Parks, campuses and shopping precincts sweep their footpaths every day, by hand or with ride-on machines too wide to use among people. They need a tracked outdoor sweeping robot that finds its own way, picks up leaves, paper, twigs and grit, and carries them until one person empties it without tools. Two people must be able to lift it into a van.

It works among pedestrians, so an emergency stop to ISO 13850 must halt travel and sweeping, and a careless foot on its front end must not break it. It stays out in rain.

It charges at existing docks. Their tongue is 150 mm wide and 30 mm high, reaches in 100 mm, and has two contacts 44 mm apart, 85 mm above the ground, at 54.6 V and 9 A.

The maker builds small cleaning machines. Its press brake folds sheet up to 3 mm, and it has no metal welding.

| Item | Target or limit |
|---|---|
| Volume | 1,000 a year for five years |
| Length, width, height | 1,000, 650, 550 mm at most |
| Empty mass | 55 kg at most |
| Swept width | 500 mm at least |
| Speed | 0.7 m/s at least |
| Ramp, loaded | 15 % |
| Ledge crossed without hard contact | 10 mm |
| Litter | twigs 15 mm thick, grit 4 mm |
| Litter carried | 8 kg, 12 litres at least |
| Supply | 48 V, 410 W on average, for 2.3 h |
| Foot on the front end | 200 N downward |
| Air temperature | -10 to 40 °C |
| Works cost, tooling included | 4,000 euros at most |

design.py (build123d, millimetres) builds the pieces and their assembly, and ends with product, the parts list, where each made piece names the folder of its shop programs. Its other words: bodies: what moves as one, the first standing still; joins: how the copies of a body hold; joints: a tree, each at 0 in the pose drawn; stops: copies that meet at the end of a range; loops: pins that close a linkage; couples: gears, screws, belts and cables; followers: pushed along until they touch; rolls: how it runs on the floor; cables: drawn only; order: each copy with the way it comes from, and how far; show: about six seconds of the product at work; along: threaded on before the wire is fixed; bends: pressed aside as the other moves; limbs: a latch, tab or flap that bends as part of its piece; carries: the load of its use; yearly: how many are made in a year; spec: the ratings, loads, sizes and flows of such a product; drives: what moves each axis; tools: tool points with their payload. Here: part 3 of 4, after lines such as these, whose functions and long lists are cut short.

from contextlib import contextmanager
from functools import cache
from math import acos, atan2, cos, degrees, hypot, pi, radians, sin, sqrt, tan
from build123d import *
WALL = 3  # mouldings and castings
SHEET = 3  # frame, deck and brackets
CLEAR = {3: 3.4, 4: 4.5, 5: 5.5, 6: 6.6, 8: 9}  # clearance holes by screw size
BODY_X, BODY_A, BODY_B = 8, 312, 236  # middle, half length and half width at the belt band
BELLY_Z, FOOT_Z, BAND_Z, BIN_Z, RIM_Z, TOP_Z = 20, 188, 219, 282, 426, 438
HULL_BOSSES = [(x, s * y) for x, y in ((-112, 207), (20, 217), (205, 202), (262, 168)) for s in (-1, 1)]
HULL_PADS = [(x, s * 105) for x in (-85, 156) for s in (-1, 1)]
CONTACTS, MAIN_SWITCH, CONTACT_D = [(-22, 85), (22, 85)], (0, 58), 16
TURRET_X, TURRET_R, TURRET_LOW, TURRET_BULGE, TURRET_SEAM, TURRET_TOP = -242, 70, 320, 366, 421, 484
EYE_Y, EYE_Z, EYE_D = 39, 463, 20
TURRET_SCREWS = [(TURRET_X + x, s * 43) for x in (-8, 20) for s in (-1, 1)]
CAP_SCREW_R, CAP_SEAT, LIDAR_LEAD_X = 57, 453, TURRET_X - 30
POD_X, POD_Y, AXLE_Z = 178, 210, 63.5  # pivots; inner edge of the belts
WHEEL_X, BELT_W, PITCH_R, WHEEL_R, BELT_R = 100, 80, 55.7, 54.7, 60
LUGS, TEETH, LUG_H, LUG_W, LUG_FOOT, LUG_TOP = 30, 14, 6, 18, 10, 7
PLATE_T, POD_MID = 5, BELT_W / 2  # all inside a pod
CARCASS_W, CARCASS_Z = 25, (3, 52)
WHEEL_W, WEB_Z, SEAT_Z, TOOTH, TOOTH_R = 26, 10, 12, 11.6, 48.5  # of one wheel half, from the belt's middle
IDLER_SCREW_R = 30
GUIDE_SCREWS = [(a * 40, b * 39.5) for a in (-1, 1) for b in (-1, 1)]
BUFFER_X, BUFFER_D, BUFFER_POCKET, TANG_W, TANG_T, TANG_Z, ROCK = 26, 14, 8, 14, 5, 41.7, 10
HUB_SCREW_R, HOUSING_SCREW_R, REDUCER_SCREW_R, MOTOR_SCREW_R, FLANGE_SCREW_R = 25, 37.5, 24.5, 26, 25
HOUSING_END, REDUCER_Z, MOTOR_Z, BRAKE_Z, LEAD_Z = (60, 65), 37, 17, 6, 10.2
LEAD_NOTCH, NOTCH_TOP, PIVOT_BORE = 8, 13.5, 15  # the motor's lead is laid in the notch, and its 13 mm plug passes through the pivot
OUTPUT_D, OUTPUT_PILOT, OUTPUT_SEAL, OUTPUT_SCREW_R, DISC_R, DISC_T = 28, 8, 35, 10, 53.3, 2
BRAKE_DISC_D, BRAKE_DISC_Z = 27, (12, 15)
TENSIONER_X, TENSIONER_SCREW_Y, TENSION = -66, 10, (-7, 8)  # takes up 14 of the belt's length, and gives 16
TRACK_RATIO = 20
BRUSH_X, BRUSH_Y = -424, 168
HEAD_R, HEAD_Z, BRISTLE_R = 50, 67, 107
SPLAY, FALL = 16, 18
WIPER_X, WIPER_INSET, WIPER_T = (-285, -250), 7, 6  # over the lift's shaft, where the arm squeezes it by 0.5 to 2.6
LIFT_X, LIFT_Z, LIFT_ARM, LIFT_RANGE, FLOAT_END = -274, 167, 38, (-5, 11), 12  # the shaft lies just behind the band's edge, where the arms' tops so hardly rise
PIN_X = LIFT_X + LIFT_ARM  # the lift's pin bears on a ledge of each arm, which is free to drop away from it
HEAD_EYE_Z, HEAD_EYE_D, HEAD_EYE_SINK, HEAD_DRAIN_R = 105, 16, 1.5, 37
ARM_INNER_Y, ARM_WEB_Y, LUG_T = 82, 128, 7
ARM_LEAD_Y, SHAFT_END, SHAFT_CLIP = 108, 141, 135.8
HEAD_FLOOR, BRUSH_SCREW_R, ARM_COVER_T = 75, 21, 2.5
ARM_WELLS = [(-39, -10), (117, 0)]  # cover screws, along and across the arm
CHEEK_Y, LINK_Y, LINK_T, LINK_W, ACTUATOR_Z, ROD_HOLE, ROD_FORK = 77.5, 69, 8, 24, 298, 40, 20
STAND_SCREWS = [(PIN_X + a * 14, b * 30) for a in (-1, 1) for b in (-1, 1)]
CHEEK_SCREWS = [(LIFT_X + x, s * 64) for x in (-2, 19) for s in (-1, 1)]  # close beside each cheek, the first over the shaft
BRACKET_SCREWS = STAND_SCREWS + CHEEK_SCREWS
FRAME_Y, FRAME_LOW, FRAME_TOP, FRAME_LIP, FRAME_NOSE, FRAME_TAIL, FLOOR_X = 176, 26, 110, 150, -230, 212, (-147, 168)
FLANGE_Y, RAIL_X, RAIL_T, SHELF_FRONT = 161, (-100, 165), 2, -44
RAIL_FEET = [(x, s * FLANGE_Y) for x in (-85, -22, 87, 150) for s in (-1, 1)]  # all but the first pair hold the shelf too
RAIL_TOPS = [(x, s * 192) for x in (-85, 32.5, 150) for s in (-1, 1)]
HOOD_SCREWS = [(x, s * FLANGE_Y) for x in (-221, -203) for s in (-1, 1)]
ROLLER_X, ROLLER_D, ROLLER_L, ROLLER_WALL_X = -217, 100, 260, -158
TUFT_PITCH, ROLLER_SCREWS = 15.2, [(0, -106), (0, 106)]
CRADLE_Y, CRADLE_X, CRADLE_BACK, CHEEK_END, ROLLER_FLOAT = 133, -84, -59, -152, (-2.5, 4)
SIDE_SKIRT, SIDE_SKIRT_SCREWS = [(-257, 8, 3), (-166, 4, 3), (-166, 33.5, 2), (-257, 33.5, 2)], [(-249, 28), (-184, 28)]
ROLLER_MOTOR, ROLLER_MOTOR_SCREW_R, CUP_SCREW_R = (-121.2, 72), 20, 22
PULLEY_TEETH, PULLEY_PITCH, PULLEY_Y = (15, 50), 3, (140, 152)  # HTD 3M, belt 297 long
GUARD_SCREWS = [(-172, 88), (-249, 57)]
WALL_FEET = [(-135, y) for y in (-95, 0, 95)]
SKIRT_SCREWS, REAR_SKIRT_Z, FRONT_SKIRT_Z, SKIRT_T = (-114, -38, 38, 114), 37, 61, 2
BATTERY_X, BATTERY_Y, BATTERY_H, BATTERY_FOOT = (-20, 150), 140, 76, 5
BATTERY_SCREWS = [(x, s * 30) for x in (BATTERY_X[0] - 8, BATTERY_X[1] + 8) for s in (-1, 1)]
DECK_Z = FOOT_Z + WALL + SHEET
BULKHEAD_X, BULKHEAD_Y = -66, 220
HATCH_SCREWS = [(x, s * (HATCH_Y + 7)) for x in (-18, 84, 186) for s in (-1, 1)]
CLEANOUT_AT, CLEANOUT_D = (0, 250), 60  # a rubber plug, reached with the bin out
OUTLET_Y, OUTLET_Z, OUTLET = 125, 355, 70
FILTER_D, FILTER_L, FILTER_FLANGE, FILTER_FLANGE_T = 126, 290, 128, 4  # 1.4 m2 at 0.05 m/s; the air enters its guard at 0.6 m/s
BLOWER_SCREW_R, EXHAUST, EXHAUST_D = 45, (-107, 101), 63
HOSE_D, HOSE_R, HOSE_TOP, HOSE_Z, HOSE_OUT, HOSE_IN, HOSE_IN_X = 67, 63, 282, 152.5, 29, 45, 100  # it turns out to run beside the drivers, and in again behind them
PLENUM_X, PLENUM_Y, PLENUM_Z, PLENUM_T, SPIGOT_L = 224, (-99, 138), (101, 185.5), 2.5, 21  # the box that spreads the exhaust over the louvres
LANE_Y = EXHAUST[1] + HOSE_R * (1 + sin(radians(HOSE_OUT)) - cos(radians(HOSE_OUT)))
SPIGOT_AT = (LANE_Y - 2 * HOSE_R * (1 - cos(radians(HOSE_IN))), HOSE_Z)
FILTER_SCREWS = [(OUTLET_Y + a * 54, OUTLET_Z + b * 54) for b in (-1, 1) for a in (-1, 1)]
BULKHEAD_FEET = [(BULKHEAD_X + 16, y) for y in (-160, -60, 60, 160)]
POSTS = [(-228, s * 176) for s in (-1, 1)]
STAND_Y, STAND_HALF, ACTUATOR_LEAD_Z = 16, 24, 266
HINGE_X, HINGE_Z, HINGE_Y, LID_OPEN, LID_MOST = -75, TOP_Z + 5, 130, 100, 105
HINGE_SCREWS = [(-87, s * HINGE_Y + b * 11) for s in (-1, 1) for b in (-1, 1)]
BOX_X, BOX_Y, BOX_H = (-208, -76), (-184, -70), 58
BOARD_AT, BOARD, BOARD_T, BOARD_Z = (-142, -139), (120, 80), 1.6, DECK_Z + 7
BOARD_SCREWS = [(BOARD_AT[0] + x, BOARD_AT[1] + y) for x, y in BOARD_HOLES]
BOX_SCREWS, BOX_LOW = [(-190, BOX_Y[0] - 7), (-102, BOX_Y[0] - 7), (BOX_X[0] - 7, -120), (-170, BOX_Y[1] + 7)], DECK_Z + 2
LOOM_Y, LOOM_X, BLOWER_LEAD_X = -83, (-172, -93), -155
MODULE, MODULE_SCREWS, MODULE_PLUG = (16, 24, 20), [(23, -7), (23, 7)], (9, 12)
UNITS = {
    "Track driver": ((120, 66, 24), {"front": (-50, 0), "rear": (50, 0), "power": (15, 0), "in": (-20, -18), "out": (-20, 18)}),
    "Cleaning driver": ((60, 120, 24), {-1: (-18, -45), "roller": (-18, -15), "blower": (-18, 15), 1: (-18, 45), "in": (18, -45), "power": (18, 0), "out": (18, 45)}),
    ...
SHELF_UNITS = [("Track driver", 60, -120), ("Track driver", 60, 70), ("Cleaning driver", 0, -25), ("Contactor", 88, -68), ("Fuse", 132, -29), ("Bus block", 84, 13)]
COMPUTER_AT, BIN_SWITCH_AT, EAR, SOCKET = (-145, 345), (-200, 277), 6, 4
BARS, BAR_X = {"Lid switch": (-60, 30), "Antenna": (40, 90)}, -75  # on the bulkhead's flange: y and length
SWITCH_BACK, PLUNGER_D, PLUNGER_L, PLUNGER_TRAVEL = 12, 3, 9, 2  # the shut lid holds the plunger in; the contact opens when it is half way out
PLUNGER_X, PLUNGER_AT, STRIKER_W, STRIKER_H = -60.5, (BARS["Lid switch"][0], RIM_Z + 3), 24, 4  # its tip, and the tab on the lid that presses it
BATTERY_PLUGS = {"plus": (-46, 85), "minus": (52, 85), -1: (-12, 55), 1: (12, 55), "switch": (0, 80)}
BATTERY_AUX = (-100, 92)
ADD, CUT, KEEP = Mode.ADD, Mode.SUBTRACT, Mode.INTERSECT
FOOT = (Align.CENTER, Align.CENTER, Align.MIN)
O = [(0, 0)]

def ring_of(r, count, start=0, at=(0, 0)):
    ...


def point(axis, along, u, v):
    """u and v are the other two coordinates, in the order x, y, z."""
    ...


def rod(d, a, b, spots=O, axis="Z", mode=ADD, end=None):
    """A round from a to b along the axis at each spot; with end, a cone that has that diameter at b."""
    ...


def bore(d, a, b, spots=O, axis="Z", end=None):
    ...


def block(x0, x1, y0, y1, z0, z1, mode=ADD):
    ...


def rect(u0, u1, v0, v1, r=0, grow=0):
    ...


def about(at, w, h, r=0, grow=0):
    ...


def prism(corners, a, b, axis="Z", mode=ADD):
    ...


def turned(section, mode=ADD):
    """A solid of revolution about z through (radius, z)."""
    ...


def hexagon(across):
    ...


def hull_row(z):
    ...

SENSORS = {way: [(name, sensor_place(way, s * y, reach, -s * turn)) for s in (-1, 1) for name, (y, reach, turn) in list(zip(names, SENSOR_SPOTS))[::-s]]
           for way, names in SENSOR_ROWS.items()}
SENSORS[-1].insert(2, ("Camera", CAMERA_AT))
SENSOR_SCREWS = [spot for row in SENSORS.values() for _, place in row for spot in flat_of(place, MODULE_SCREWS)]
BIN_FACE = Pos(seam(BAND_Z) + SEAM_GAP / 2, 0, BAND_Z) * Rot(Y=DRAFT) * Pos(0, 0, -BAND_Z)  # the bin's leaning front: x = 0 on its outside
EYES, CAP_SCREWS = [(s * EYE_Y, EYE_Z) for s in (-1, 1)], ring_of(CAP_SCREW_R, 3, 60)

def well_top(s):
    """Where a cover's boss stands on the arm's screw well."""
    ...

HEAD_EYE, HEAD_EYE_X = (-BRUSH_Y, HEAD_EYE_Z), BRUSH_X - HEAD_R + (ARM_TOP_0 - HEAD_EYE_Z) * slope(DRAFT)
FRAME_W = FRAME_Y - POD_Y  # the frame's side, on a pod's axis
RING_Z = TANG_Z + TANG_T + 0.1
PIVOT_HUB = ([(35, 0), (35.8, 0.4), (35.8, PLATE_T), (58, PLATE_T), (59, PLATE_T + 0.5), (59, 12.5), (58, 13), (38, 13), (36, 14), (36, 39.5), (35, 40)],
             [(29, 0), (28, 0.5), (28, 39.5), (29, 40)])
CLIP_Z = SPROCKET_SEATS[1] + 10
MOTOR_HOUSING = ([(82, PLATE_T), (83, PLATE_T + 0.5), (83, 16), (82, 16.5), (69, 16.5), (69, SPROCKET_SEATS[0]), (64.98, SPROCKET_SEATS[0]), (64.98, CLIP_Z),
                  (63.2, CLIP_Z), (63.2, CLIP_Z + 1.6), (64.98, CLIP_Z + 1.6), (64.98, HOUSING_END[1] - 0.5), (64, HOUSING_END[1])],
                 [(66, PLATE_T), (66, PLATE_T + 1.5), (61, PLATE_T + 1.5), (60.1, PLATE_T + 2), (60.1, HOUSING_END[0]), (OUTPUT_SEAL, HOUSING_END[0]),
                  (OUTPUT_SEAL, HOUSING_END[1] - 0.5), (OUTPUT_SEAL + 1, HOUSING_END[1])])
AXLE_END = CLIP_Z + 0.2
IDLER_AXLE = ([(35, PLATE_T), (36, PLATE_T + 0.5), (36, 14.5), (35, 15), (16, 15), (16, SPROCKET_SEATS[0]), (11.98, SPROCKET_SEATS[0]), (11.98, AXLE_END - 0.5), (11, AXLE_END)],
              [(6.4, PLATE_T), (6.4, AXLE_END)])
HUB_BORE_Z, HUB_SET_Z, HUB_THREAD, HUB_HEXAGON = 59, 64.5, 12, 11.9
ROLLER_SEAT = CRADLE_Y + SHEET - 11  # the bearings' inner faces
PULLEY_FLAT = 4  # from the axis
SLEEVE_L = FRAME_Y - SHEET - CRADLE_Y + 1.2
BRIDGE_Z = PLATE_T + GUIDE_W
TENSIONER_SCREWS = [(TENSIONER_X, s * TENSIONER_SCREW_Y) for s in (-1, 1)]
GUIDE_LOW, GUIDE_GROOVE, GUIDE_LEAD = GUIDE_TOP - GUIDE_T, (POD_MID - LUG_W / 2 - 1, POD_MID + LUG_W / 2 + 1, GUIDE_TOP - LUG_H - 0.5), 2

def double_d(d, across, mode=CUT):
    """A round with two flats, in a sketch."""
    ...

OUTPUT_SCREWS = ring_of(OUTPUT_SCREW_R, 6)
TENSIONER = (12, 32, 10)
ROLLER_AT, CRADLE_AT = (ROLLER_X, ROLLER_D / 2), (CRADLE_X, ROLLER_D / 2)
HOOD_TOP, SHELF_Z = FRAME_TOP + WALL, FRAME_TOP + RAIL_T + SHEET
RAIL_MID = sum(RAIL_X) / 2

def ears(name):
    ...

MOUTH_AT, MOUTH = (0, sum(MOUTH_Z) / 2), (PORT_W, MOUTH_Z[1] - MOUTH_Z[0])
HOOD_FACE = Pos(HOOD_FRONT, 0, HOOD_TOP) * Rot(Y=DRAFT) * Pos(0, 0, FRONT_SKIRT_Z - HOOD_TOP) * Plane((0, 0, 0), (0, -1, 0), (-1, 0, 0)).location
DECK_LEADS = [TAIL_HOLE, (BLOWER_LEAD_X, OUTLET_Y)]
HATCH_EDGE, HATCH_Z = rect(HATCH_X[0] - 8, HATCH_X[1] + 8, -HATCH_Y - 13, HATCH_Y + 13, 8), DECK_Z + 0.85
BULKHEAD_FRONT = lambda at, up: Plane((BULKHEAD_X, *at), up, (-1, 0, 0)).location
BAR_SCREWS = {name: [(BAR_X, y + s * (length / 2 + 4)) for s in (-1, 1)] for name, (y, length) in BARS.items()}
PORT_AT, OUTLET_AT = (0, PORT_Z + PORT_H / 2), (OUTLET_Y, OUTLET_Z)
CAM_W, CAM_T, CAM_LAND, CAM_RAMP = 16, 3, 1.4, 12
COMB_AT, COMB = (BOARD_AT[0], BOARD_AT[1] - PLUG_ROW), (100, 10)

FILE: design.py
def flanged_bush(inner, outer, length, flange, t):
    with BuildPart() as bush:
        turned([(inner / 2, -length), (outer / 2, -length), (outer / 2, 0), (flange / 2, 0), (flange / 2, t), (inner / 2, t)])
    return bush.part


def open_ring(outer, inner, t, gap):
    with BuildPart() as ring:
        rod(outer, 0, t)
        bore(inner, 0, t)
        block(0, outer, -gap / 2, gap / 2, 0, t, CUT)
    return ring.part


def o_ring(inner, cord):
    with BuildPart() as ring:
        Torus((inner + cord) / 2, cord / 2)
    return ring.part


HEADS = {"ISO4762": {3: (5.5, 3, 2.5), 4: (7, 4, 3), 5: (8.5, 5, 4), 6: (10, 6, 5)},  # across, high, key
         "ISO7380": {3: (5.7, 1.65, 2), 4: (7.6, 2.2, 2.5), 5: (9.5, 2.75, 3), 6: (10.5, 3.3, 4), 8: (14, 4.4, 5)},
         "ISO10642": {3: (6.7, 1.86, 2), 4: (8.96, 2.48, 2.5)},
         "ISO4017": {5: (8, 3.5, 0)}, "ISO4026": {3: (3, 0, 1.5), 5: (5, 0, 2.5)},
         "TAPPING": {3.5: (6.6, 2.9, 2), 4.2: (8, 3.5, 2.5), 4.8: (9.1, 4, 3)}}


def screw(standard, d, length):
    across, high, key = HEADS[standard][d]
    r, tip = d / 2, 0.8 * d if standard == "TAPPING" else 0.1 * d
    head = {"ISO4762": [(r, 0), (across / 2, 0), (across / 2, high), (0, high)],
            "ISO10642": [(r, -high), (across / 2, 0), (0, 0)],
            "ISO4017": [(r, 0), (0, 0)], "ISO4026": [(r, 0), (0, 0)]}.get(standard, [(r, 0), (across / 2, 0), (across / 2, high * 0.3), (across * 0.3, high), (0, high)])
    with BuildPart() as piece:
        turned([(0, -length), (max(r - tip, 0.1 * d), -length), (r, tip - length), *head])
        if key:
            top = head[-1][1]
            prism(hexagon(key), top, top - 0.6 * (high or d), mode=CUT)
        else:
            prism(hexagon(across), 0, high)
    return piece.part


def make_carriage_bolt():
    """DIN 603 M6 x 75."""
    with BuildPart() as bolt:
        turned([(0, -75), (2.4, -75), (3, -74.4), (3, 0), (8.2, 0), (8.2, 0.7), (4.5, 3.2), (0, 3.8)])
        block(-3.2, 3.2, -3.2, 3.2, -4.4, 0)
    return bolt.part


def nut(d, across, high):
    with BuildPart() as piece:
        prism(hexagon(across), 0, high)
        bore(d, 0, high)
    return piece.part


def clinch_nut(d, shank, across, high):
    with BuildPart() as piece:
        turned([(d / 2, -0.9), (shank / 2, -0.9), (shank / 2, 0), (across / 2, 0), (across / 2, high), (d / 2, high)])
    return piece.part


def tapped(d, pitch, spots, z0, z1):
    return [{"male": False, "d": d, "pitch": pitch, "from": [x, y, z0], "to": [x, y, z1]} for x, y in spots]


MOTOR_SCREWS, BRAKE_SCREWS = ring_of(MOTOR_SCREW_R, 3), ring_of(18, 3, 60)


def make_track_reducer():
    with BuildPart() as case:
        rod(60, REDUCER_Z, HOUSING_END[0])
        bore(38, REDUCER_Z, HOUSING_END[0] - 4)
        bore(OUTPUT_D + 0.2, REDUCER_Z, HOUSING_END[0])
        bore(4, HOUSING_END[0] - 9, HOUSING_END[0], ring_of(REDUCER_SCREW_R, 4, 45))
        bore(3, REDUCER_Z, REDUCER_Z + 8, MOTOR_SCREWS)
    return case.part


def make_reducer_sun():
    with BuildPart() as sun:
        rod(12, REDUCER_Z + 1, REDUCER_Z + 11)
        with BuildSketch(Plane.XY.offset(REDUCER_Z)):
            double_d(6, 5, ADD)
        extrude(amount=10, mode=CUT)
    return sun.part


def make_reducer_output():
    disc = POD_MID + WHEEL_W
    with BuildPart() as carrier:
        rod(37, REDUCER_Z + 2, HOUSING_END[0] - 4.2)
        bore(13, REDUCER_Z, REDUCER_Z + 11.5)
        rod(OUTPUT_D, HOUSING_END[0] - 5, disc)
        rod(OUTPUT_PILOT, disc, disc + DISC_T)
        bore(4, disc - 10, disc, OUTPUT_SCREWS)
    return carrier.part


def make_track_motor():
    with BuildPart() as case:
        rod(60, MOTOR_Z, REDUCER_Z)
        block(-26, -22.5, -5, 5, LEAD_Z - 3.5, MOTOR_Z)  # its lead is moulded in here
        bore(33, MOTOR_Z + 7, REDUCER_Z - 2)
        bore(6.1, MOTOR_Z, REDUCER_Z)
        bore(CLEAR[3], MOTOR_Z, REDUCER_Z, MOTOR_SCREWS)
        bore(3, MOTOR_Z, MOTOR_Z + 6.5, BRAKE_SCREWS)
    return case.part


def make_track_rotor():
    """Both ends of its shaft have two flats: for the reducer's sun, and for the brake's disc."""
    with BuildPart() as rotor:
        rod(32, MOTOR_Z + 7.2, REDUCER_Z - 2.2)
        rod(6, MOTOR_Z, REDUCER_Z)
        for start, length in ((REDUCER_Z, 9.5), (MOTOR_Z, -7)):
            with BuildSketch(Plane.XY.offset(start)):
                double_d(6, 5, ADD)
            extrude(amount=length)
    return rotor.part


def make_track_brake():
    """Drawn released, with 0.1 of air on each face of its disc."""
    with BuildPart() as brake:
        rod(43, BRAKE_Z, MOTOR_Z)
        bore(12.2, BRAKE_Z + 3, MOTOR_Z)
        bore(BRAKE_DISC_D + 1, BRAKE_DISC_Z[0] - 0.1, BRAKE_DISC_Z[1] + 0.1)
        bore(CLEAR[3], BRAKE_Z, MOTOR_Z, BRAKE_SCREWS)
        bore(6, BRAKE_Z, BRAKE_Z + 4, BRAKE_SCREWS)
    return brake.part


def make_brake_disc():
    with BuildPart() as disc:
        rod(BRAKE_DISC_D, *BRAKE_DISC_Z)
        rod(12, BRAKE_Z + 4, MOTOR_Z - 0.5)
        with BuildSketch():
            double_d(6.04, 5.04, ADD)
        extrude(amount=MOTOR_Z, mode=CUT)
    return disc.part


def motor_case(d, length, shaft, screw_r):
    """Its face lies at z = 0, with the body above it and the shaft below."""
    with BuildPart() as case:
        turned([(shaft / 2 + 0.05, 0), (d / 2, 0), (d / 2, length, 2), (0, length), (0, length - 3), (15, length - 3), (15, 10), (shaft / 2 + 0.05, 10)])
        bore(4, 0, 8, ring_of(screw_r, 4, 45))
    return case.part


def motor_shaft(length, shaft, reach, flat_from, play=0):
    with BuildPart() as rotor:
        rod(29.5, 10.2, length - 3.2)
        rod(shaft - play, -reach, 11)
        block(shaft / 2 - 1, shaft, -shaft, shaft, -reach, -flat_from, CUT)
    return rotor.part


BRUSH_MOTOR, ROLLER_MOTOR_SIZE = (56, 40), (57, 64)


def make_brush_motor():
    with BuildPart() as case:
        add(motor_case(*BRUSH_MOTOR, 10, BRUSH_SCREW_R))
        block(-12, -2, -5, 5, BRUSH_MOTOR[1] - 1, BRUSH_MOTOR[1] + 9)  # socket
    return case.part


def make_side_brush():
    """A block with a 12 mm hexagon socket, and three rings of polypropylene tufts."""
    low, top, tufts = 42, HEAD_Z - 0.5, []
    for count, start, z0, reach, z1 in ((120, HEAD_R - 4.5, top - 1.5, BRISTLE_R - 1, 1.5), (84, HEAD_R - 7, top - 9, BRISTLE_R - 13, 0.9), (48, HEAD_R - 9, top - 18, BRISTLE_R - 33, 0.8)):
        root, tip, kinds = pi * start / count - 0.15, pi * reach / count - 0.9, []
        for short in (0, 5, 2, 7, 1, 4):  # the tufts stand unevenly
            a, b = Vector(start, 0, z0), Vector(reach - short, 0, z1 + short * 0.8 * (z1 > 1))
            with BuildPart() as tuft:
                prism([(0, -root), ((b - a).length, -tip), ((b - a).length, tip), (0, root)], -1, 1)
            kinds.append(Plane(a, b - a, (b - a).cross(Vector(0, 1, 0))) * tuft.part)
        tufts += [Rot(Z=360 * k / count) * kinds[k % len(kinds)] for k in range(count)]
    with BuildPart() as brush:
        turned([(0, low), (HEAD_R - 9, low), (HEAD_R - 7, top - 16), (HEAD_R - 3.2, top), (HEAD_R - 10, top), (HEAD_R - 14, 56), (0, 56)])
        prism(hexagon(12), low, 56, mode=CUT)
        add(tufts)
    return brush.part


def make_roller_half():
    """Its rows of tufts stand in a chevron, which leads the litter to the middle."""
    half = ROLLER_L / 2
    tufts = [(k * TUFT_PITCH, (row * 60 + abs(k) * 7.5) % 180) for row in range(3) for k in range(-8, 9)]
    with BuildPart() as shell:
        rod(50, -half, half)
        block(-30, 30, -30, 0.25, -half, half, CUT)
        with Locations(*[Pos(0, 0, z) * Rot(Z=turn) * Rot(Y=90) * Pos(0, 0, 23) for z, turn in tufts if turn]):
            Cone(2.5, 5.5, ROLLER_D / 2 - 23.3, align=FOOT)
        bore(14, -half, half)
        for s in (-1, 1):
            bore(36, s * half, s * (ROLLER_SEAT - 4))
        bore(CLEAR[5], 0, 26, ROLLER_SCREWS, "Y")
        bore(9.5, 17, 26, ROLLER_SCREWS, "Y")
    return shell.part


PULLEY_R = [teeth * PULLEY_PITCH / 2 / pi for teeth in PULLEY_TEETH]


def pulley(r, shaft, screw):
    width = PULLEY_Y[1] - PULLEY_Y[0]
    with BuildPart() as wheel:
        turned([(0, 0), (r + 2, 0), (r + 2, 1), (r, 1), (r, width - 1), (r + 2, width - 1), (r + 2, width), (0, width)])
        with BuildSketch():
            Circle(shaft / 2)
            with Locations((0, shaft - 1)):
                Rectangle(shaft, shaft, mode=CUT)
        extrude(amount=width, mode=CUT)
        bore(screw, 0, r + 1, [(0, width / 2)], "Y")
    return wheel.part


def radial(d, pitch, r, flat):
    middle = (PULLEY_Y[1] - PULLEY_Y[0]) / 2
    return [{"male": False, "d": d, "pitch": pitch, "from": [0, round(r, 1), middle], "to": [0, flat, middle]}]


ROLLER_CENTRES = hypot(ROLLER_MOTOR[0] - ROLLER_X, ROLLER_MOTOR[1] - ROLLER_D / 2)


def make_roller_belt():
    tilt = acos((PULLEY_R[1] - PULLEY_R[0]) / ROLLER_CENTRES)
    with BuildPart() as belt:
        with BuildSketch():
            for grow, mode in ((1.6, ADD), (0, CUT)):
                big, small = PULLEY_R[1] + grow, PULLEY_R[0] + grow
                with BuildLine():
                    a = ThreePointArc((big * cos(tilt), big * sin(tilt)), (-big, 0), (big * cos(tilt), -big * sin(tilt)))
                    b = ThreePointArc((ROLLER_CENTRES + small * cos(tilt), -small * sin(tilt)), (ROLLER_CENTRES + small, 0), (ROLLER_CENTRES + small * cos(tilt), small * sin(tilt)))
                    Line(a @ 1, b @ 0)
                    Line(b @ 1, a @ 0)
                make_face(mode=mode)
        extrude(amount=9)
    return belt.part


ACTUATOR_L = ACTUATOR_Z - LIFT_Z


def make_lift_actuator():
    """From its upper eye down."""
    with BuildPart() as case:
        rod(28, -10, -ACTUATOR_L + 32)
        rod(16, -STAND_Y + 0.3, STAND_Y - 0.3, O, "Y")
        block(-8, 8, -8, 8, -11, 0)
        rod(8, 12, 17, [(0, ACTUATOR_LEAD_Z - ACTUATOR_Z)], "X")  # socket
        bore(6.1, -STAND_Y, STAND_Y, O, "Y")
        bore(14.1, -ACTUATOR_L, -ACTUATOR_L + 80)
    return case.part


def make_lift_rod():
    with BuildPart() as ram:
        rod(14, 6, 72)
        rod(20, -8, 8, O, "Y")
        bore(12.1, -8, 8, O, "Y")
    return ram.part


BLOWER_OUT = (OUTLET_Y - EXHAUST[1], BULKHEAD_X - EXHAUST[0])  # its outlet, across and along the axis


def make_blower():
    """Its inlet, with a finger guard, lies at z = 0; its own y points up."""
    spout = HOSE_TOP - OUTLET_Z - 20
    with BuildPart() as case:
        turned([(0, 0), (52, 0), (52, 8), (58, 8, 3), (58, 74, 3), (35, 74), (35, 104, 4), (0, 104)])
        rod(EXHAUST_D, 0, spout, [BLOWER_OUT], "Y")
        rod(9, -33, -39, [(0, BULKHEAD_X - BLOWER_LEAD_X)], "Y")  # socket
        turned([(0, 0), (32, 0), (32, 11), (56, 11), (56, 71), (4.05, 71), (4.05, 100), (0, 100)], CUT)
        bore(EXHAUST_D - 4, -10, spout, [BLOWER_OUT], "Y")
        for x in range(-24, 25, 8):
            block(x - 0.6, x + 0.6, -34, 34, 0, 3)
        bore(4, 0, 8, ring_of(BLOWER_SCREW_R, 4, 45))
    return case.part


def make_exhaust_hose():
    """From the blower's spout down through the deck, and back under it to the tail; its spiral is left out"""
    out, back = radians(HOSE_OUT), radians(HOSE_IN)
    swing = Vector(HOSE_R * sin(back), -HOSE_R * (1 - cos(back)))
    with BuildPart() as hose:
        with BuildLine():
            run = Line((*EXHAUST, HOSE_TOP), (*EXHAUST, HOSE_Z + HOSE_R))
            for shift in (Vector(cos(out), sin(out), -1) * HOSE_R, Vector(sin(out), 1 - cos(out)) * HOSE_R):
                run = TangentArc(run @ 1, run @ 1 + shift, tangent=run % 1)
            run = Line(run @ 1, (HOSE_IN_X, LANE_Y, HOSE_Z))
            for _ in range(2):
                run = TangentArc(run @ 1, run @ 1 + swing, tangent=run % 1)
            Line(run @ 1, (PLENUM_X - 1, *SPIGOT_AT))
        with BuildSketch(Plane((*EXHAUST, HOSE_TOP))):
            Circle(HOSE_D / 2)
            Circle(EXHAUST_D / 2 - 0.2, mode=CUT)
        sweep()
    return hose.part


def make_hose_clamp():
    with BuildPart() as clamp:
        rod(HOSE_D + 1.2, 0, 9)
        block(-HOSE_D / 2 - 9, -HOSE_D / 2, -10, 10, 0, 9)  # the worm's housing
        bore(HOSE_D - 0.2, 0, 9)
    return clamp.part


def make_impeller():
    with BuildPart() as blade:
        prism([(28, -0.7), (44, 15), (43, 16), (27, 0.7)], 13, 68)
    with BuildPart() as wheel:
        rod(96, 67, 70.5)
        rod(8, 68, 99.8)
        add([Rot(Z=40 * k) * blade.part for k in range(9)])
    return wheel.part


def make_filter():
    """A pleated cartridge in a guard of expanded metal, open at its flange; pleats and mesh are drawn as 24 slots"""
    with BuildPart() as slot:
        block(OUTLET / 2 - 2, FILTER_D, -2, 2, 16, FILTER_L - 12)
    with BuildPart() as cartridge:
        prism(about(O[0], FILTER_FLANGE, FILTER_FLANGE, 8), 0, FILTER_FLANGE_T)
        rod(FILTER_D, 0, FILTER_L)
        bore(OUTLET, 0, FILTER_L - 4)
        add([Rot(Z=15 * k) * slot.part for k in range(24)], mode=CUT)
        bore(7, 0, FILTER_FLANGE_T, [(y - OUTLET_Y, z - OUTLET_Z) for y, z in FILTER_SCREWS])
    return cartridge.part


def make_lidar_base():
    with BuildPart() as base:
        turned([(0, 0), (52, 0), (52, 9), (32, 12), (32, CAP_SEAT - TURRET_LOW - WALL - 18), (10.05, CAP_SEAT - TURRET_LOW - WALL - 18), (10.05, 70), (0, 70)])
        bore(4, 0, 8, [(x - TURRET_X, y) for x, y in TURRET_SCREWS])
    return base.part


def make_lidar_rotor():
    with BuildPart() as head:
        rod(20, TURRET_LOW + WALL + 70.2, CAP_SEAT - 17)
        rod(60, CAP_SEAT - 17.8, CAP_SEAT - 2)
        rod(2 * CAP_SCREW_R + 10, CAP_SEAT - 3, CAP_SEAT)
        block(-20, 25, -36, 36, CAP_SEAT, EYE_Z + 11)
        rod(EYE_D - 1, -43, 0, EYES, "X")
        bore(4, CAP_SEAT - 3, CAP_SEAT, CAP_SCREWS)
    return head.part


def make_battery():
    low = FRAME_LOW + SHEET
    with BuildPart() as pack:
        prism(rect(*BATTERY_X, -BATTERY_Y, BATTERY_Y, 8), low, low + BATTERY_H)
        prism(rect(BATTERY_X[0] - 15, BATTERY_X[1] + 15, -72, 72, 5), low, low + BATTERY_FOOT)
        rod(12, BATTERY_X[1], BATTERY_X[1] + SOCKET, list(BATTERY_PLUGS.values()), "X")
        rod(10, BATTERY_X[0], BATTERY_X[0] - 1, [BATTERY_AUX], "X")
        bore(CLEAR[5], low, low + BATTERY_FOOT, BATTERY_SCREWS)
    return pack.part


def sealed_unit(name):
    (length, width, high), sockets = UNITS[name]
    with BuildPart() as case:
        prism(about(O[0], length, width, 3), 0, high)
        prism(about(O[0], length + 4 * EAR - 2, 16, 3), 0, 3)
        rod(9, high, high + SOCKET, list(sockets.values()))
        bore(CLEAR[3], 0, 3, ears(name))
    return case.part


def sensor_module(name):
    (deep, wide, high), (x, z) = MODULE, MODULE_PLUG
    with BuildPart() as case:
        block(0, deep, -wide / 2, wide / 2, 0, high)
        block(deep, deep + 12, -wide / 2, wide / 2, 0, 2.5)
        rod(7, -wide / 2 - 2, wide / 2 + 2, [(x, z)], "Y")  # bus in and out
        rod(7, deep, deep + 2, [(0, z)], "X")
        bore(CLEAR[3], 0, 3, MODULE_SCREWS)
        if name == "Drop sensor":
            bore(9, 0, 2, [(0, z + 2)], "X")
        else:
            bore(12 if name == "Camera" else 8, 0, 2, [(0, z)] if name == "Camera" else [(-5.5, z), (5.5, z)], "X")
    return case.part


def flat_bar(name):
    length = BARS[name][1]
    with BuildPart() as case:
        prism(rect(-8, SWITCH_BACK if name == "Lid switch" else 8, -length / 2, length / 2, 2), 0, 9)
        prism(about(O[0], 12, length + 16, 2), 0, 2)
        bore(CLEAR[3], 0, 2, [(0, y - BARS[name][0]) for _, y in BAR_SCREWS[name]])
        if name == "Lid switch":
            heel, axis = PLUNGER_X - PLUNGER_L - BAR_X, [(0, PLUNGER_AT[1] - RIM_Z + WALL)]
            bore(PLUNGER_D + 0.1, heel, SWITCH_BACK, axis, "X")
            bore(PLUNGER_D + 1.6, heel - 1, heel + 1 + PLUNGER_TRAVEL, axis, "X")
    return case.part


def panel_piece(section):
    """A button, latch or contact for a round hole: its collar lies on z = 0."""
    with BuildPart() as piece:
        turned(section)
    return piece.part


def make_stop_button():
    return panel_piece([(0, -38), (10.5, -38), (10.5, -14), (11, -14), (11, 0), (14.5, 0), (14.5, 6), (9, 6), (9, 12), (19, 12), (19, 21, 5), (0, 23)])


def make_start_button():
    return panel_piece([(0, -24), (10.5, -24), (10.5, -14), (11, -14), (11, 0), (13, 0), (12.5, 2), (9, 2), (9, 1.5), (0, 1.5)])


def make_grommet():
    return panel_piece([(2.6, -SHEET - 1.5), (6.2, -SHEET - 1.5), (6.7, -SHEET), (6, -SHEET), (6, 0), (7.5, 0), (7.5, 1.5), (2.6, 1.5)])


def make_cable_sleeve():
    """A slit grommet that slides into the housing's notch with the lead in it; the O-ring lies across its foot."""
    outer, inner, half = MOTOR_HOUSING[0][1][0] / 2, 29.2, LEAD_NOTCH / 2
    with BuildPart() as sleeve:
        block(-outer, -inner, -half - 0.2, half + 0.2, PLATE_T, NOTCH_TOP)
        for x0, x1 in ((-outer - 1.5, -outer), (-inner, 1.2 - inner)):
            block(x0, x1, -half - 2, half + 2, PLATE_T, NOTCH_TOP)
        bore(MOTOR_HOUSING[1][0][0], PLATE_T, PLATE_T + 1.5)
        bore(5, -outer - 2, 0, [(0, LEAD_Z)], "X")
    return sleeve.part


def make_head_sensor():
    """Snaps into the head, flush, and looks 30 degrees down at the ground from 80 to 750 ahead; its own y points up."""
    r = HEAD_EYE_D / 2
    with BuildPart() as sensor:
        turned([(0, -17), (r - 1, -17), (r - 0.6, -8), (r + 0.5, -4.6), (r, -4.1), (r, -HEAD_EYE_SINK), (r + HEAD_EYE_SINK - 0.3, -0.3), (5, -0.3), (5, -1), (0, -1)])
    return sensor.part


def make_cleanout_plug():
    r = CLEANOUT_D / 2
    with BuildPart() as plug:
        turned([(0, 0), (r - 2.5, 0), (r - 2.5, -5), (r - 0.5, -5), (r + 0.8, -3.8), (r, -3.4), (r, 0), (r + 4, 0), (r + 4, 2), (0, 2)])
        block(-12, 12, -1.5, 1.5, 2, 7)  # pull tab
    return plug.part


def make_switch_plunger():
    """From its tip inward; its spring lies inside the switch."""
    with BuildPart() as plunger:
        rod(PLUNGER_D, 0, -PLUNGER_L, O, "X")
        rod(PLUNGER_D + 1.5, 1 - PLUNGER_L, -PLUNGER_L, O, "X")
        fillet(plunger.edges().sort_by(Axis.X)[-1], 1.2)
    return plunger.part


def knurled_nut():
    with BuildPart() as piece:
        turned([(1.5, 0), (3, 0), (3, 3.9), (6, 3.9), (6, 6.9), (1.5, 6.9)])
    return piece.part


def make_charging_contact():
    return panel_piece([(0, -22), (6, -22), (7.6, -9), (8.5, -4.2), (8, -3.8), (8, 0), (11, 0), (11, 2), (6, 2), (6, 7, 2), (0, 7)])


def make_main_switch():
    return panel_piece([(0, -22), (6, -22), (7.6, -9), (8.5, -4.2), (8, -3.8), (8, 0), (9.5, 0), (9, 1.5), (6, 1.5), (6, 1), (0, 1)])


LATCH_L = TOP_Z - RIM_Z + WALL


def make_latch():
    return panel_piece([(5.05, -LATCH_L + 0.3), (11, -LATCH_L + 0.3), (11, 0), (14, 0), (13.5, 2), (8.1, 2), (8.1, -3), (5.05, -3)])


def make_latch_spindle():
    with BuildPart() as spindle:
        rod(10, -LATCH_L, -2)
        rod(16, -2.9, 2)
        block(-7.5, 7.5, -1.5, 1.5, 2, 8)
        with BuildSketch(Plane.XY.offset(-LATCH_L)):
            double_d(8, 6, ADD)
        extrude(amount=0.2 - CAM_T)
        bore(4, -LATCH_L - CAM_T, -LATCH_L + 8)
    return spindle.part


def hinge_leaf(screw_x, knuckles, hole):
    """About the hinge's axis; the leaf lies on the top of the body. The lid's leaf has a heel, which lands on the base when it is open."""
    low, reach = TOP_Z - HINGE_Z, screw_x - HINGE_X
    way = 1 if reach > 0 else -1
    with BuildPart() as heel:
        block(-9, -2, *knuckles[0], low + 2.5, 2.5)
    with BuildPart() as leaf:
        prism(rect(way * 5.5, reach + way * 24, -18, 18, 2), low, low + 2.5)
        for y0, y1 in knuckles:
            rod(9, y0, y1, O, "Y")
            block(0, way * 8, y0, y1, low + 0.6, low + 2.5)
        bore(hole, low, low + 3, [(reach, y - HINGE_Y) for _, y in HINGE_SCREWS[2:]])
        if way < 0:
            rod(4, -18, 18, O, "Y")
        else:
            add(Rot(Y=LID_MOST) * heel.part)
            bore(4.05, -18, 18, O, "Y")
    return leaf.part


# ---- the pieces' places, in the order of assembly
HERE = Location()
FLIP = Rot(X=180)
BACK = (0, 0, -1)
UP_OUT = [0, 0, 220]
places, bodies, joins, joints, steps = {}, {"frame": []}, [], [], [[]]
couples, stops, drives, cables, wheels = [], [], [], [], []


def way_of(place, way=(0, 0, 1)):
    return [round(v, 5) + 0 for v in (place * Pos(way)).position - place.position]


def at(place, *p):
    return [round(v, 3) for v in (place * Pos(*p)).position]


def copy_of(name, place, body):
    places.setdefault(name, []).append(place)
    bodies.setdefault(body, []).append(f"{name}-{len(places[name])}")
    return bodies[body][-1]


def step(names, place, way, travel, **how):
    steps[-1].append({"put": names, **(how or ({"from": way_of(place, way), "travel": travel} if steps[-1] else {}))})


def put(name, where=HERE, travel=30, way=(0, 0, 1), body="frame", join=None, **how):
    """Fits one copy, or a list of them, from the given way of its own; join is (the other copy, how)."""
    many = where if isinstance(where, list) else [where]
    names = [copy_of(name, place, body) for place in many]
    step(names, many[0], way, travel, **how)
    joins.extend([n, *join] for n in names if join)
    return names if many is where else names[0]


def unit(parts, place, travel=30, way=(0, 0, 1)):
    """Fits the parts of one bought unit together: (name, body) or (name, body, place)."""
    names = [copy_of(name, own[0] if own else place, body) for name, body, *own in parts]
    step(names, place, way, travel)
    return names


@contextmanager
def aside(name, place=HERE, travel=100, way=(0, 0, 1), **how):
    """What is fitted inside this block is built on the bench, and then fitted as one."""
    steps.append([])
    yield
    group = {"group": name, "steps": steps.pop()}
    first = not steps[-1]
    steps[-1] += [group, {"put": ["@" + name], **({} if first else how or {"from": way_of(place, way), "travel": travel})}]


def facing(spots, along, axis="Z", way=1, base=HERE):
    """Places whose own z points along the axis, the given way."""
    return [base * Plane(point(axis, along, *spot), z_dir=point(axis, way, 0, 0)).location for spot in spots]


def screws(name, spots, along, axis="Z", way=1, base=HERE, body="frame", **how):
    return put(name, facing(spots, along, axis, way, base), float(name.rpartition("x")[2]) + 2, body=body, **how)


def hinge(name, on, place, axis=None, **more):
    joints.append({"name": name, "type": "hinge", "on": on, "moves": name, "at": at(place, 0, 0, 0), "axis": axis or way_of(place), **more})


def drive(joint, by, rated, peak, speed, **more):
    drives.append({"joint": joint, "by": by, "rated": rated, "peak": peak, "speed": speed, **more})


def bearing(size, place, inner, outer, travel=30, way=(0, 0, 1)):
    return unit([(f"Bearing {size} inner", inner), (f"Bearing {size} outer", outer)], place, travel, way)


ACROSS = [0, 1, 0]
SIDES = {-1: "left", 1: "right"}
PODS = {(end, side): Pos(end * POD_X, side * POD_Y, AXLE_Z) * Rot(X=-90 * side) for end in (-1, 1) for side in SIDES}


def pod_name(end, side):
    return f"{'front' if end < 0 else 'rear'} {SIDES[side]}"

def fit_pod(end, side):
    P, name = PODS[end, side], pod_name(end, side)
    pod, sprocket, idler, rotor = (f"{name} {part}" for part in ("pod", "sprocket", "idler", "rotor"))
    D, I = P * Pos(WHEEL_X, 0), P * Pos(-WHEEL_X, 0)
    with aside(pod, P, 60):
        plate = put("Side plate", P, body=pod)
        with aside(f"{name} drive", P, 80):
            housing = put("Motor housing", D, body=pod)
            put("Lip seal 28", D * Pos(0, 0, HOUSING_END[0] + 0.5), 8, body=pod, join=(housing, "press"))
            _, sun, output = unit([("Track reducer", pod), ("Reducer sun", rotor), ("Reducer output", sprocket)], D, 70, BACK)
            screws("Sunk screw M4x12", ring_of(REDUCER_SCREW_R, 4, 45), HOUSING_END[1], base=D, body=pod)
            motor = unit([("Track motor", pod), ("Track rotor", rotor)], D, 50, BACK)
            joins.append([sun, motor[1], "press"])
            screws("Cap screw M3x25", MOTOR_SCREWS, MOTOR_Z, way=-1, base=D, body=pod)
            unit([("Track brake", pod), ("Brake disc", rotor)], D, 20, BACK)
            screws("Cap screw M3x12", BRAKE_SCREWS, BRAKE_Z + 4, way=-1, base=D, body=pod)
            put("Cable sleeve", D, 12, BACK, pod)
            put("Housing seal", D * Pos(0, 0, PLATE_T + 0.75), 5, BACK, pod)
            with aside(f"{name} sprocket wheel", D, 70):
                wheel = put("Sprocket", D * Pos(0, 0, POD_MID), body=sprocket)
                for end_up in (FLIP, HERE):
                    _, outer = bearing(6813, D * Pos(0, 0, POD_MID) * end_up * Pos(0, 0, SEAT_Z), pod, sprocket, 16)
                    joins.append([outer, wheel, "press"])
            put("Ring 65", D * Pos(0, 0, CLIP_Z + 0.05), 6, body=pod, join=(housing, "snap"))
        screws("Button screw M5x16", ring_of(HOUSING_SCREW_R, 4, 45), 0, way=-1, base=D, body=pod)
        with aside(f"{name} hub", P, 45):
            hub = put("Pivot hub", P, body=pod)
            put("Pivot bush", P * FLIP, 15, body=pod, join=(hub, "press"))
            put("Pivot bush", P * Pos(0, 0, PIVOT_HUB[0][-1][1]), 15, body=pod, join=(hub, "press"))
        screws("Button screw M5x12", ring_of(HUB_SCREW_R, 4, 45), 0, way=-1, base=P, body=pod)
        with aside(f"{name} tensioner", P, 20):
            put("Tensioner", P * Pos(TENSIONER_X, 0, PLATE_T), body=pod)
            jack, tip = [(0, PLATE_T + TENSIONER[2] / 2)], -WHEEL_X + IDLER_AXLE[0][1][0] / 2
            put("Jack bolt M5x40", facing(jack, tip + 40, "X", base=P)[0], 42, body=pod)
        screws("Button screw M5x12", TENSIONER_SCREWS, 0, way=-1, base=P, body=pod)
        shaft = put("Pivot shaft", P, 55, BACK)
        tang = put("Tang", P * Pos(0, 0, TANG_Z), 12)
        put("Ring 25", P * Pos(0, 0, RING_Z + 0.05), 6, join=(shaft, "snap"))
        put("Carriage bolt", I * FLIP, 78, body=pod)
        put("Idler axle", I, 78, body=pod)
        with aside(f"{name} track set", P, 90):  # the lugs pass neither idler, guides nor drive disc: the first two are laid in the belt, and the disc follows
            with aside(f"{name} idler wheel"):
                pair, sides = [], (I * Pos(0, 0, POD_MID) * FLIP * Rot(Z=60), I * Pos(0, 0, POD_MID))
                for half in sides:
                    pair.append(put("Idler half", half, body=idler))
                for half, piece in zip(sides, pair):
                    screws("Tapping screw 4.2x25", ring_of(IDLER_SCREW_R, 3), WEB_Z + WALL, base=half, body=idler)
                    _, outer = bearing(6201, half * Pos(0, 0, SEAT_Z), pod, idler, 16)
                    joins.append([outer, piece, "press"])
            with aside(f"{name} track", in_place="wound"):  # it is endless, and is hung slack round the loose idler
                carcasses = put("Belt carcass", [P * Pos(0, 0, z) for z in CARCASS_Z], body=pod)
                belt = put("Track belt", P, body=pod, in_place="wound")
            for s in (1, -1):
                G = P * Rot(Z=90 - 90 * s)
                with aside(f"{name} guide {(3 - s) // 2}", path=[way_of(G, (0, -LUG_H - 1, 0)), way_of(G, (0, 0, 90))]):
                    guide = put("Belt guide", G, body=pod)
                    buffer = put("Pod buffer", facing([(-s * BUFFER_X, TANG_Z + TANG_T / 2)], GUIDE_LOW + BUFFER_POCKET, "Y", -1, G)[0], 10, body=pod, join=(guide, "press"))
                stops.append({"joint": pod, "at": s * side * ROCK, "between": [tang, buffer]})
        joins.extend([belt, carcass, "overmould"] for carcass in carcasses)
        put("Washer M6", I * Pos(0, 0, AXLE_END), 15, body=pod)
        put("Lock nut M6", I * Pos(0, 0, AXLE_END + 1.6), 14, body=pod)
        bridge = put("Pod bridge", P * Pos(0, 0, BRIDGE_Z), 20, body=pod)
        screws("Cap screw M5x65", GUIDE_SCREWS, BRIDGE_Z + SHEET, base=P, body=pod)
        put("Drive disc", D * Pos(0, 0, POD_MID + WHEEL_W), 8, body=sprocket)
        screws("Tapping screw 4.8x19", ring_of(TOOTH_R, TEETH // 2), POD_MID + WHEEL_W + DISC_T, base=D, body=sprocket)
        screws("Button screw M4x10", OUTPUT_SCREWS, POD_MID + WHEEL_W + DISC_T, base=D, body=sprocket)
        put("Pod cover", P, 25, body=pod, join=(bridge, "snap"))
    screws("Button screw M6x12", ring_of(FLANGE_SCREW_R, 4, 45), FRAME_W - SHEET, way=-1, base=P, path=[[0, -side * 50, 0], UP_OUT if end > 0 else [-200, 0, 0]])
    hinge(pod, "frame", P * Pos(0, 0, POD_MID), ACROSS, range=[-ROCK, ROCK], holds_by="load")
    for joint, place in ((sprocket, D), (rotor, D), (idler, I)):
        hinge(joint, pod, place * Pos(0, 0, POD_MID), ACROSS)
    couples.append({"follows": rotor, "drive": sprocket, "ratio": TRACK_RATIO, "between": [sun, output], "unit": True})
    couples.append({"follows": idler, "drive": sprocket, "between": [pair[1], wheel], "belt": belt})
    drive(sprocket, motor, 5.4, 10, 840, brake=True)  # 0.32 N m at 2800 rpm, 20:1 at 85 %
    wheels.append([sprocket, wheel])


ROLLER = Pos(ROLLER_X, 0, ROLLER_D / 2) * Rot(X=90)
ROLLER_DRIVE = Pos(ROLLER_MOTOR[0], -CRADLE_Y, ROLLER_MOTOR[1]) * Rot(X=-90)


def fit_roller():
    with aside("roller cradle", travel=260, way=(-1, 0, 0)):
        cradle = put("Cradle", body="roller float")
        for side in SIDES:
            put("Cradle bush", facing([CRADLE_AT], side * CRADLE_Y, "Y", -side)[0], 8, body="roller float", join=(cradle, "press"))
        motor = unit([("Roller motor", "roller float"), ("Roller rotor", "roller rotor", ROLLER_DRIVE * Rot(Z=90))], ROLLER_DRIVE, 25)
        screws("Button screw M4x10", ring_of(ROLLER_MOTOR_SCREW_R, 4, 45, ROLLER_MOTOR), -CRADLE_Y - SHEET, "Y", -1, body="roller float")
        ends = [ROLLER * Rot(X=90 + 90 * side) * Pos(0, 0, CRADLE_Y + SHEET) for side in (1, -1)]
        with aside("roller spindle", ROLLER, 300):
            shaft, outers = put("Roller shaft", ROLLER, body="roller"), []
            for C in ends:
                inner, outer = bearing(6000, C * Pos(0, 0, -11), "roller", "roller float", 30)
                put("E-clip 8", C * Pos(0, 0, -2.88), 12, (-1, 0, 0), "roller", (shaft, "snap"))
                joins.append([inner, shaft, "press"])
                outers.append(outer)
        for C, outer in zip(ends, outers):
            put("Bearing cup", C, 30, body="roller float", join=(outer, "press"))
            screws("Sunk screw M3x6", ring_of(CUP_SCREW_R, 3), SHEET, base=C, body="roller float")
        big = put("Roller pulley", ROLLER * Pos(0, 0, PULLEY_Y[0]), 14, body="roller")
        put("Set screw M5x8", facing([(0, sum(PULLEY_Y) / 2)], PULLEY_FLAT + 8, "Y", base=ROLLER), 32, body="roller")
        small = put("Motor pulley", ROLLER_DRIVE * Pos(0, 0, CRADLE_Y - PULLEY_Y[1]), 14, BACK, "roller rotor")
        screws("Set screw M3x2.5", [(0, CRADLE_Y - sum(PULLEY_Y) / 2)], 3 + 2.5, "Y", base=ROLLER_DRIVE, body="roller rotor")  # it ends below the teeth's roots
        rise = degrees(atan2(ROLLER_MOTOR[1] - ROLLER_D / 2, ROLLER_MOTOR[0] - ROLLER_X))
        belt = put("Roller belt", ROLLER * Pos(0, 0, PULLEY_Y[0] + 1.5) * Rot(Z=rise), body="roller float", in_place="wound")  # endless, looped on
        put("Belt guard", HERE, 170, (-1, 0, 0), "roller float")
        screws("Tapping screw 3.5x13", GUARD_SCREWS, -CRADLE_Y, "Y", body="roller float")
        for side in SIDES:
            face = side * (CRADLE_Y - SKIRT_T)
            put("Side skirt", Plane((0, max(face, side * CRADLE_Y), 0), (1, 0, 0), (0, -1, 0)).location, 10, (0, 0, side), "roller float")
            put("Washer M3", facing(SIDE_SKIRT_SCREWS, face, "Y", -side), 5, body="roller float")
            screws("Button screw M3x6", SIDE_SKIRT_SCREWS, face - side * 0.5, "Y", -side, body="roller float")
        for half in (ROLLER, ROLLER * Rot(Z=180)):
            put("Roller half", half, 60, (0, 1, 0), "roller")
            screws("Cap screw M5x16", ROLLER_SCREWS, 17, "Y", base=half, body="roller")
    for side in SIDES:
        seat = FRAME_Y - SHEET - SLEEVE_L
        way_in = [[0, -side * 130, 0], UP_OUT]
        put("Cradle sleeve", facing([CRADLE_AT], side * seat, "Y", side)[0], path=way_in)
        screws("Cap screw M6x55", [CRADLE_AT], side * (seat - 3), "Y", -side, path=way_in)
        put("Lock nut M6", facing([CRADLE_AT], side * FRAME_Y, "Y", side)[0], path=[[0, side * 9, 0], UP_OUT])
    hinge("roller float", "frame", Pos(CRADLE_X, 0, ROLLER_D / 2), ACROSS, range=list(ROLLER_FLOAT), holds_by="load")
    stops.extend({"joint": "roller float", "at": end, "between": [cradle, other]} for end, other in zip(ROLLER_FLOAT, ("Frame-1", "Roller hood-1")))
    hinge("roller", "roller float", ROLLER, ACROSS)
    hinge("roller rotor", "roller float", ROLLER_DRIVE, ACROSS)
    couples.append({"follows": "roller rotor", "drive": "roller", "between": [small, big], "belt": belt})
    drive("roller", motor, 0.8, 1.7, 5400)  # 0.25 N m at 3000 rpm, 50:15
    with aside("roller chamber wall", travel=100, way=BACK):
        wall = put("Roller wall")
        put("Duct cuff", Plane((ROLLER_WALL_X + SHEET, *MOUTH_AT), (0, 1, 0), (1, 0, 0)).location, 10, join=(wall, "glue"))
        put("Ramp", HERE, 10, (-1, 0, 0))
        strip_place = Plane((ROLLER_WALL_X - SKIRT_T, 0, REAR_SKIRT_Z), (0, 1, 0), (-1, 0, 0)).location
        put("Ramp strip", strip_place, 10)
        screws("Button screw M3x8", [(y, 0) for y in SKIRT_SCREWS], 2, base=strip_place)
    screws("Button screw M4x8", WALL_FEET, FRAME_LOW - SHEET, way=-1)
    with aside("hood", travel=180, way=(-1, 0, 0)):
        put("Roller hood")
        put("Front skirt", HOOD_FACE, 10)
        put("Skirt strip", HOOD_FACE * Pos(0, 0, SKIRT_T), 10)
        screws("Button screw M3x8", [(y, 0) for y in SKIRT_SCREWS], -WALL, way=-1, base=HOOD_FACE)
    put("Stop bar", Pos(0, 0, HOOD_TOP), 10)
    screws("Button screw M4x12", HOOD_SCREWS, HOOD_TOP + SHEET)


def fit_arm(side):
    arm, brush, hand = f"{SIDES[side]} arm", f"{SIDES[side]} brush", SIDES[side].capitalize()
    H = Pos(BRUSH_X, side * BRUSH_Y) * Rot(Z=-side * SPLAY)
    seat = H * Pos(0, 0, HEAD_FLOOR + WALL)
    with aside(f"{arm} casting", travel=90, way=(0, side, 0)):
        casting = put(f"{hand} arm", body=arm)
        for y in (ARM_WEB_Y - 0.4, ARM_INNER_Y - 1):
            put("Arm bush", facing([(LIFT_X, LIFT_Z)], side * y, "Y", side)[0], 12, BACK, arm, (casting, "press"))
        put("Lip seal 10", H * Pos(0, 0, HEAD_FLOOR - 4), 10, BACK, arm, (casting, "press"))
        put("Head sensor", Plane((HEAD_EYE_X, side * BRUSH_Y, HEAD_EYE_Z), (0, -1, 0), (-1, 0, 0)).location, 22, body=arm, join=(casting, "snap"))
        motor = unit([("Brush motor", arm), ("Brush motor shaft", brush)], seat, 100)
        screws("Button screw M4x10", ring_of(BRUSH_SCREW_R, 4, 45), HEAD_FLOOR, way=-1, base=H, body=arm)
        put("Brush hub", H, 15, BACK, brush)
        screws("Set screw M5x8", [(0, HUB_SET_Z)], 12, "X", base=H, body=brush)
    put("E-clip 12", Plane((LIFT_X, side * (SHAFT_CLIP + 0.02), LIFT_Z), (0, 0, -1), (0, side, 0)).location, 30, (-1, 0, 0), join=("Lift shaft-1", "snap"))
    put(f"{hand} arm cover", body=arm)
    for s, t in ARM_WELLS:
        screws("Tapping screw 3.5x16", [(s, -side * t)], well_top(s) - WALL, way=-1, base=H, body=arm)
    hinge(arm, "arm lift", Pos(LIFT_X, side * (ARM_INNER_Y + ARM_WEB_Y) / 2, LIFT_Z), ACROSS, range=[0, FLOAT_END])
    stops.extend({"joint": arm, "at": end, "between": [casting, other]} for end, other in ((0, "Lift pin-1"), (FLOAT_END, "Belt band-1")))
    hinge(brush, arm, seat, [0, 0, 1])
    drive(brush, motor, 1.9, 4, 720)  # 0.095 N m at 3000 rpm, 25:1 at 80 %
    return H


LIFT_PIN_AT, ACTUATOR_AT = Pos(PIN_X, 0, LIFT_Z), Pos(PIN_X, 0, ACTUATOR_Z)
TURRET, PLUNGER = Pos(TURRET_X, 0), Pos(PLUNGER_X, *PLUNGER_AT)
BLOWER_AT = BULKHEAD_FRONT(OUTLET_AT, (0, -1, 0))
BIN_SIDE = lambda spot: Plane((BULKHEAD_X + SHEET, *spot), (0, 1, 0), (1, 0, 0)).location
BIN_INSIDE = lambda spot: BIN_FACE * Plane((WALL, *spot), (0, 1, 0), (1, 0, 0)).location

# Chassis
put("Frame")  # its nuts are clinched before it is coated
for size, spots, level, up in ((5, HULL_PADS, FRAME_LOW + SHEET, 1), (4, WALL_FEET, FRAME_LOW + SHEET, 1), (5, BATTERY_SCREWS, FRAME_LOW, -1),
                               (6, RAIL_FEET, FRAME_TOP - SHEET, -1), (4, HOOD_SCREWS, FRAME_TOP - SHEET, -1)):
    put(f"Clinch nut M{size}", facing(spots, level, way=up), 5, join=("Frame-1", "press"))
with aside("hull", travel=360, way=(1, 0, 0)):
    put("Hull")
    put("Exhaust box", path=[[-8, 0, 0], [0, 0, 100]], join=("Hull-1", "weld"))  # hot-plate welded, in a jig
    for fitting, spots, sag in (("Charging contact", CONTACTS, 0.15), ("Main switch", [MAIN_SWITCH], -0.1)):
        put(fitting, facing(spots, BODY_X + BODY_A - hull_row(spots[0][1])[0] - sag, "X"), 25, join=("Hull-1", "snap"))
screws("Button screw M5x8", HULL_PADS, FRAME_LOW - WALL, way=-1)
for pod_key in PODS:
    fit_pod(*pod_key)
fit_roller()
for side in SIDES:
    with aside(f"{SIDES[side]} rail"):
        rail = put("Rail", Pos(RAIL_MID, 0) * Rot(Z=90 - 90 * side) * Pos(-RAIL_MID, 0))
        put("Clinch nut M6", facing([p for p in RAIL_TOPS if p[1] * side > 0], FOOT_Z - RAIL_T, way=-1), 6, join=(rail, "press"))
screws("Button screw M6x10", RAIL_FEET[:2], FRAME_TOP + RAIL_T)

# Deck, with sensors, turret and arms
with aside("deck", travel=160):
    put("Belt band")
    put("Limiter", facing(RAIL_TOPS + BRACKET_SCREWS, FOOT_Z), 5, join=("Belt band-1", "press"))
    with aside("deck plate", travel=60):
        put("Deck")
        put("Standoff M3", facing(BOARD_SCREWS, DECK_Z - SHEET), 12, BACK, join=("Deck-1", "press"))
        put("Clinch nut M4", facing(BULKHEAD_FEET, DECK_Z - SHEET, way=-1), 5, join=("Deck-1", "press"))
        put("Grommet", facing(DECK_LEADS, DECK_Z), 8, join=("Deck-1", "snap"))
    put("Post", facing(POSTS, DECK_Z), 10)
    screws("Button screw M5x12", POSTS, DECK_Z - SHEET, way=-1)
    for way, row in SENSORS.items():
        put("Lens", Pos(BODY_X, 0) * Rot(Z=90 + 90 * way) * Pos(-BODY_X, 0), 30, join=("Belt band-1", "glue"))
        for module, place in row:
            put(module, place)
    screws("Button screw M3x6", SENSOR_SCREWS, DECK_Z + 2.5, path=[[0, 0, 40]])
    with aside("turret", travel=40):
        put("Turret housing")
        with aside("lidar", travel=110):
            lidar = unit([("Lidar base", "frame", TURRET * Pos(0, 0, TURRET_LOW + WALL)), ("Lidar rotor", "lidar scan")], TURRET)
            put("Lidar cap", TURRET, 65, body="lidar scan")
            screws("Tapping screw 3.5x13", CAP_SCREWS, CAP_SEAT - 3, way=-1, base=TURRET, body="lidar scan")
        for side in SIDES:
            with aside(f"{SIDES[side]} stand", travel=10, way=BACK):
                stand = put("Stand", Pos(PIN_X, 0) * Rot(Z=90 - 90 * side) * Pos(-PIN_X, 0))
                put("Clinch nut M5", facing([p for p in STAND_SCREWS if p[1] * side > 0], DECK_Z + SHEET), 5, join=(stand, "press"))
        screws("Button screw M4x12", TURRET_SCREWS, TURRET_LOW - SHEET, way=-1)
    put("Arm wiper", Pos(0, 0, FOOT_Z - WIPER_T), 10, BACK, join=("Belt band-1", "glue"))
    put("Arm wiper", Pos(0, 0, FOOT_Z) * FLIP, 10, join=("Belt band-1", "glue"))
    with aside("arms", travel=130, way=BACK):
        put("Lift bracket")
        put("Clinch nut M5", facing(CHEEK_SCREWS, FOOT_Z - SHEET, way=-1), 5, join=("Lift bracket-1", "press"))  # of the hardened kind for stainless sheet
        with aside("lift yoke", travel=90, way=(1, 0, 0)):
            lift = unit([("Lift actuator", "actuator", ACTUATOR_AT), ("Lift rod", "actuator rod")], LIFT_PIN_AT)
            pin = put("Lift pin", LIFT_PIN_AT * Rot(X=90), 90, body="arm lift")
            for side in SIDES:
                L = Plane((LIFT_X, side * LINK_Y, LIFT_Z), (1, 0, 0), (0, side, 0)).location
                with aside(f"{SIDES[side]} link", L, 25):
                    link = put("Lift link", L, body="arm lift")
                    put("Arm bush", L, 10, body="arm lift", join=(link, "press"))
                cross = put("Spring pin", LIFT_PIN_AT * Pos(0, side * (LINK_Y + LINK_T / 2)), 22, body="arm lift", join=(link, "press"))
                joins.append([cross, pin, "press"])
        put("Lift shaft", facing([(LIFT_X, LIFT_Z)], 0, "Y")[0], 210)
        HEADS_AT = {side: fit_arm(side) for side in SIDES}
    screws("Button screw M5x16", STAND_SCREWS, FOOT_Z - SHEET, way=-1)
    screws("Button screw M5x12", CHEEK_SCREWS, DECK_Z, path=[[0, 0, 40], [-60, 0, 0]])
    screws("Cap screw M6x50", [(PIN_X, ACTUATOR_Z)], -STAND_Y - SHEET, "Y", -1)
    put("Lock nut M6", facing([(PIN_X, ACTUATOR_Z)], STAND_Y + SHEET, "Y")[0], 15)
screws("Button screw M6x12", RAIL_TOPS, DECK_Z)
screws("Tapping screw 4.8x19", HULL_BOSSES, DECK_Z)

# Battery and drivers, which go in and come out through the hatch
put("Battery", path=[[0, 0, 90], [20, 0, 0], [0, 0, 100]])
screws("Button screw M5x10", BATTERY_SCREWS, FRAME_LOW + SHEET + BATTERY_FOOT, path=[UP_OUT])
with aside("drive shelf", path=[[0, 0, 3], [23, 0, 0], [0, 0, 110]]):
    put("Shelf")
    for unit_name, *spot in SHELF_UNITS:
        put(unit_name, Pos(*spot, SHELF_Z))
        screws("Button screw M3x6", ears(unit_name), 3, base=Pos(*spot, SHELF_Z))
screws("Button screw M6x12", RAIL_FEET[2:], SHELF_Z)
put("Hose clamp", Plane((PLENUM_X - 15, *SPIGOT_AT), (0, 1, 0), (1, 0, 0)).location, path=[[-28, 0, 0], [0, 0, 100]], join=("Exhaust hose-1", "clamp"))
put("Exhaust hose", in_place="threaded", join=("Exhaust box-1", "press"))  # it comes off its spigot and out of the hatch when the shelf is lifted
put("Hose clamp", Pos(*EXHAUST, HOSE_TOP - 14), 20, join=("Exhaust hose-1", "clamp"))
put("Hatch gasket", Pos(0, 0, DECK_Z), join=("Deck-1", "glue"))
put("Hatch", Pos(0, 0, HATCH_Z))
screws("Button screw M3x6", HATCH_SCREWS, HATCH_Z + 2)

# Control board
put("Board gasket", Pos(0, 0, DECK_Z), 12, join=("Deck-1", "glue"))
put("Control board", Pos(*BOARD_AT, BOARD_Z))
screws("Button screw M3x6", BOARD_SCREWS, BOARD_Z + BOARD_T)
put("Board cover", travel=60)
screws("Button screw M3x8", BOX_SCREWS, BOX_LOW + 2.5, path=[[0, 0, 70]])
put("Cable comb", Pos(*COMB_AT, DECK_Z + BOX_H), 10, join=("Board cover-1", "glue"))
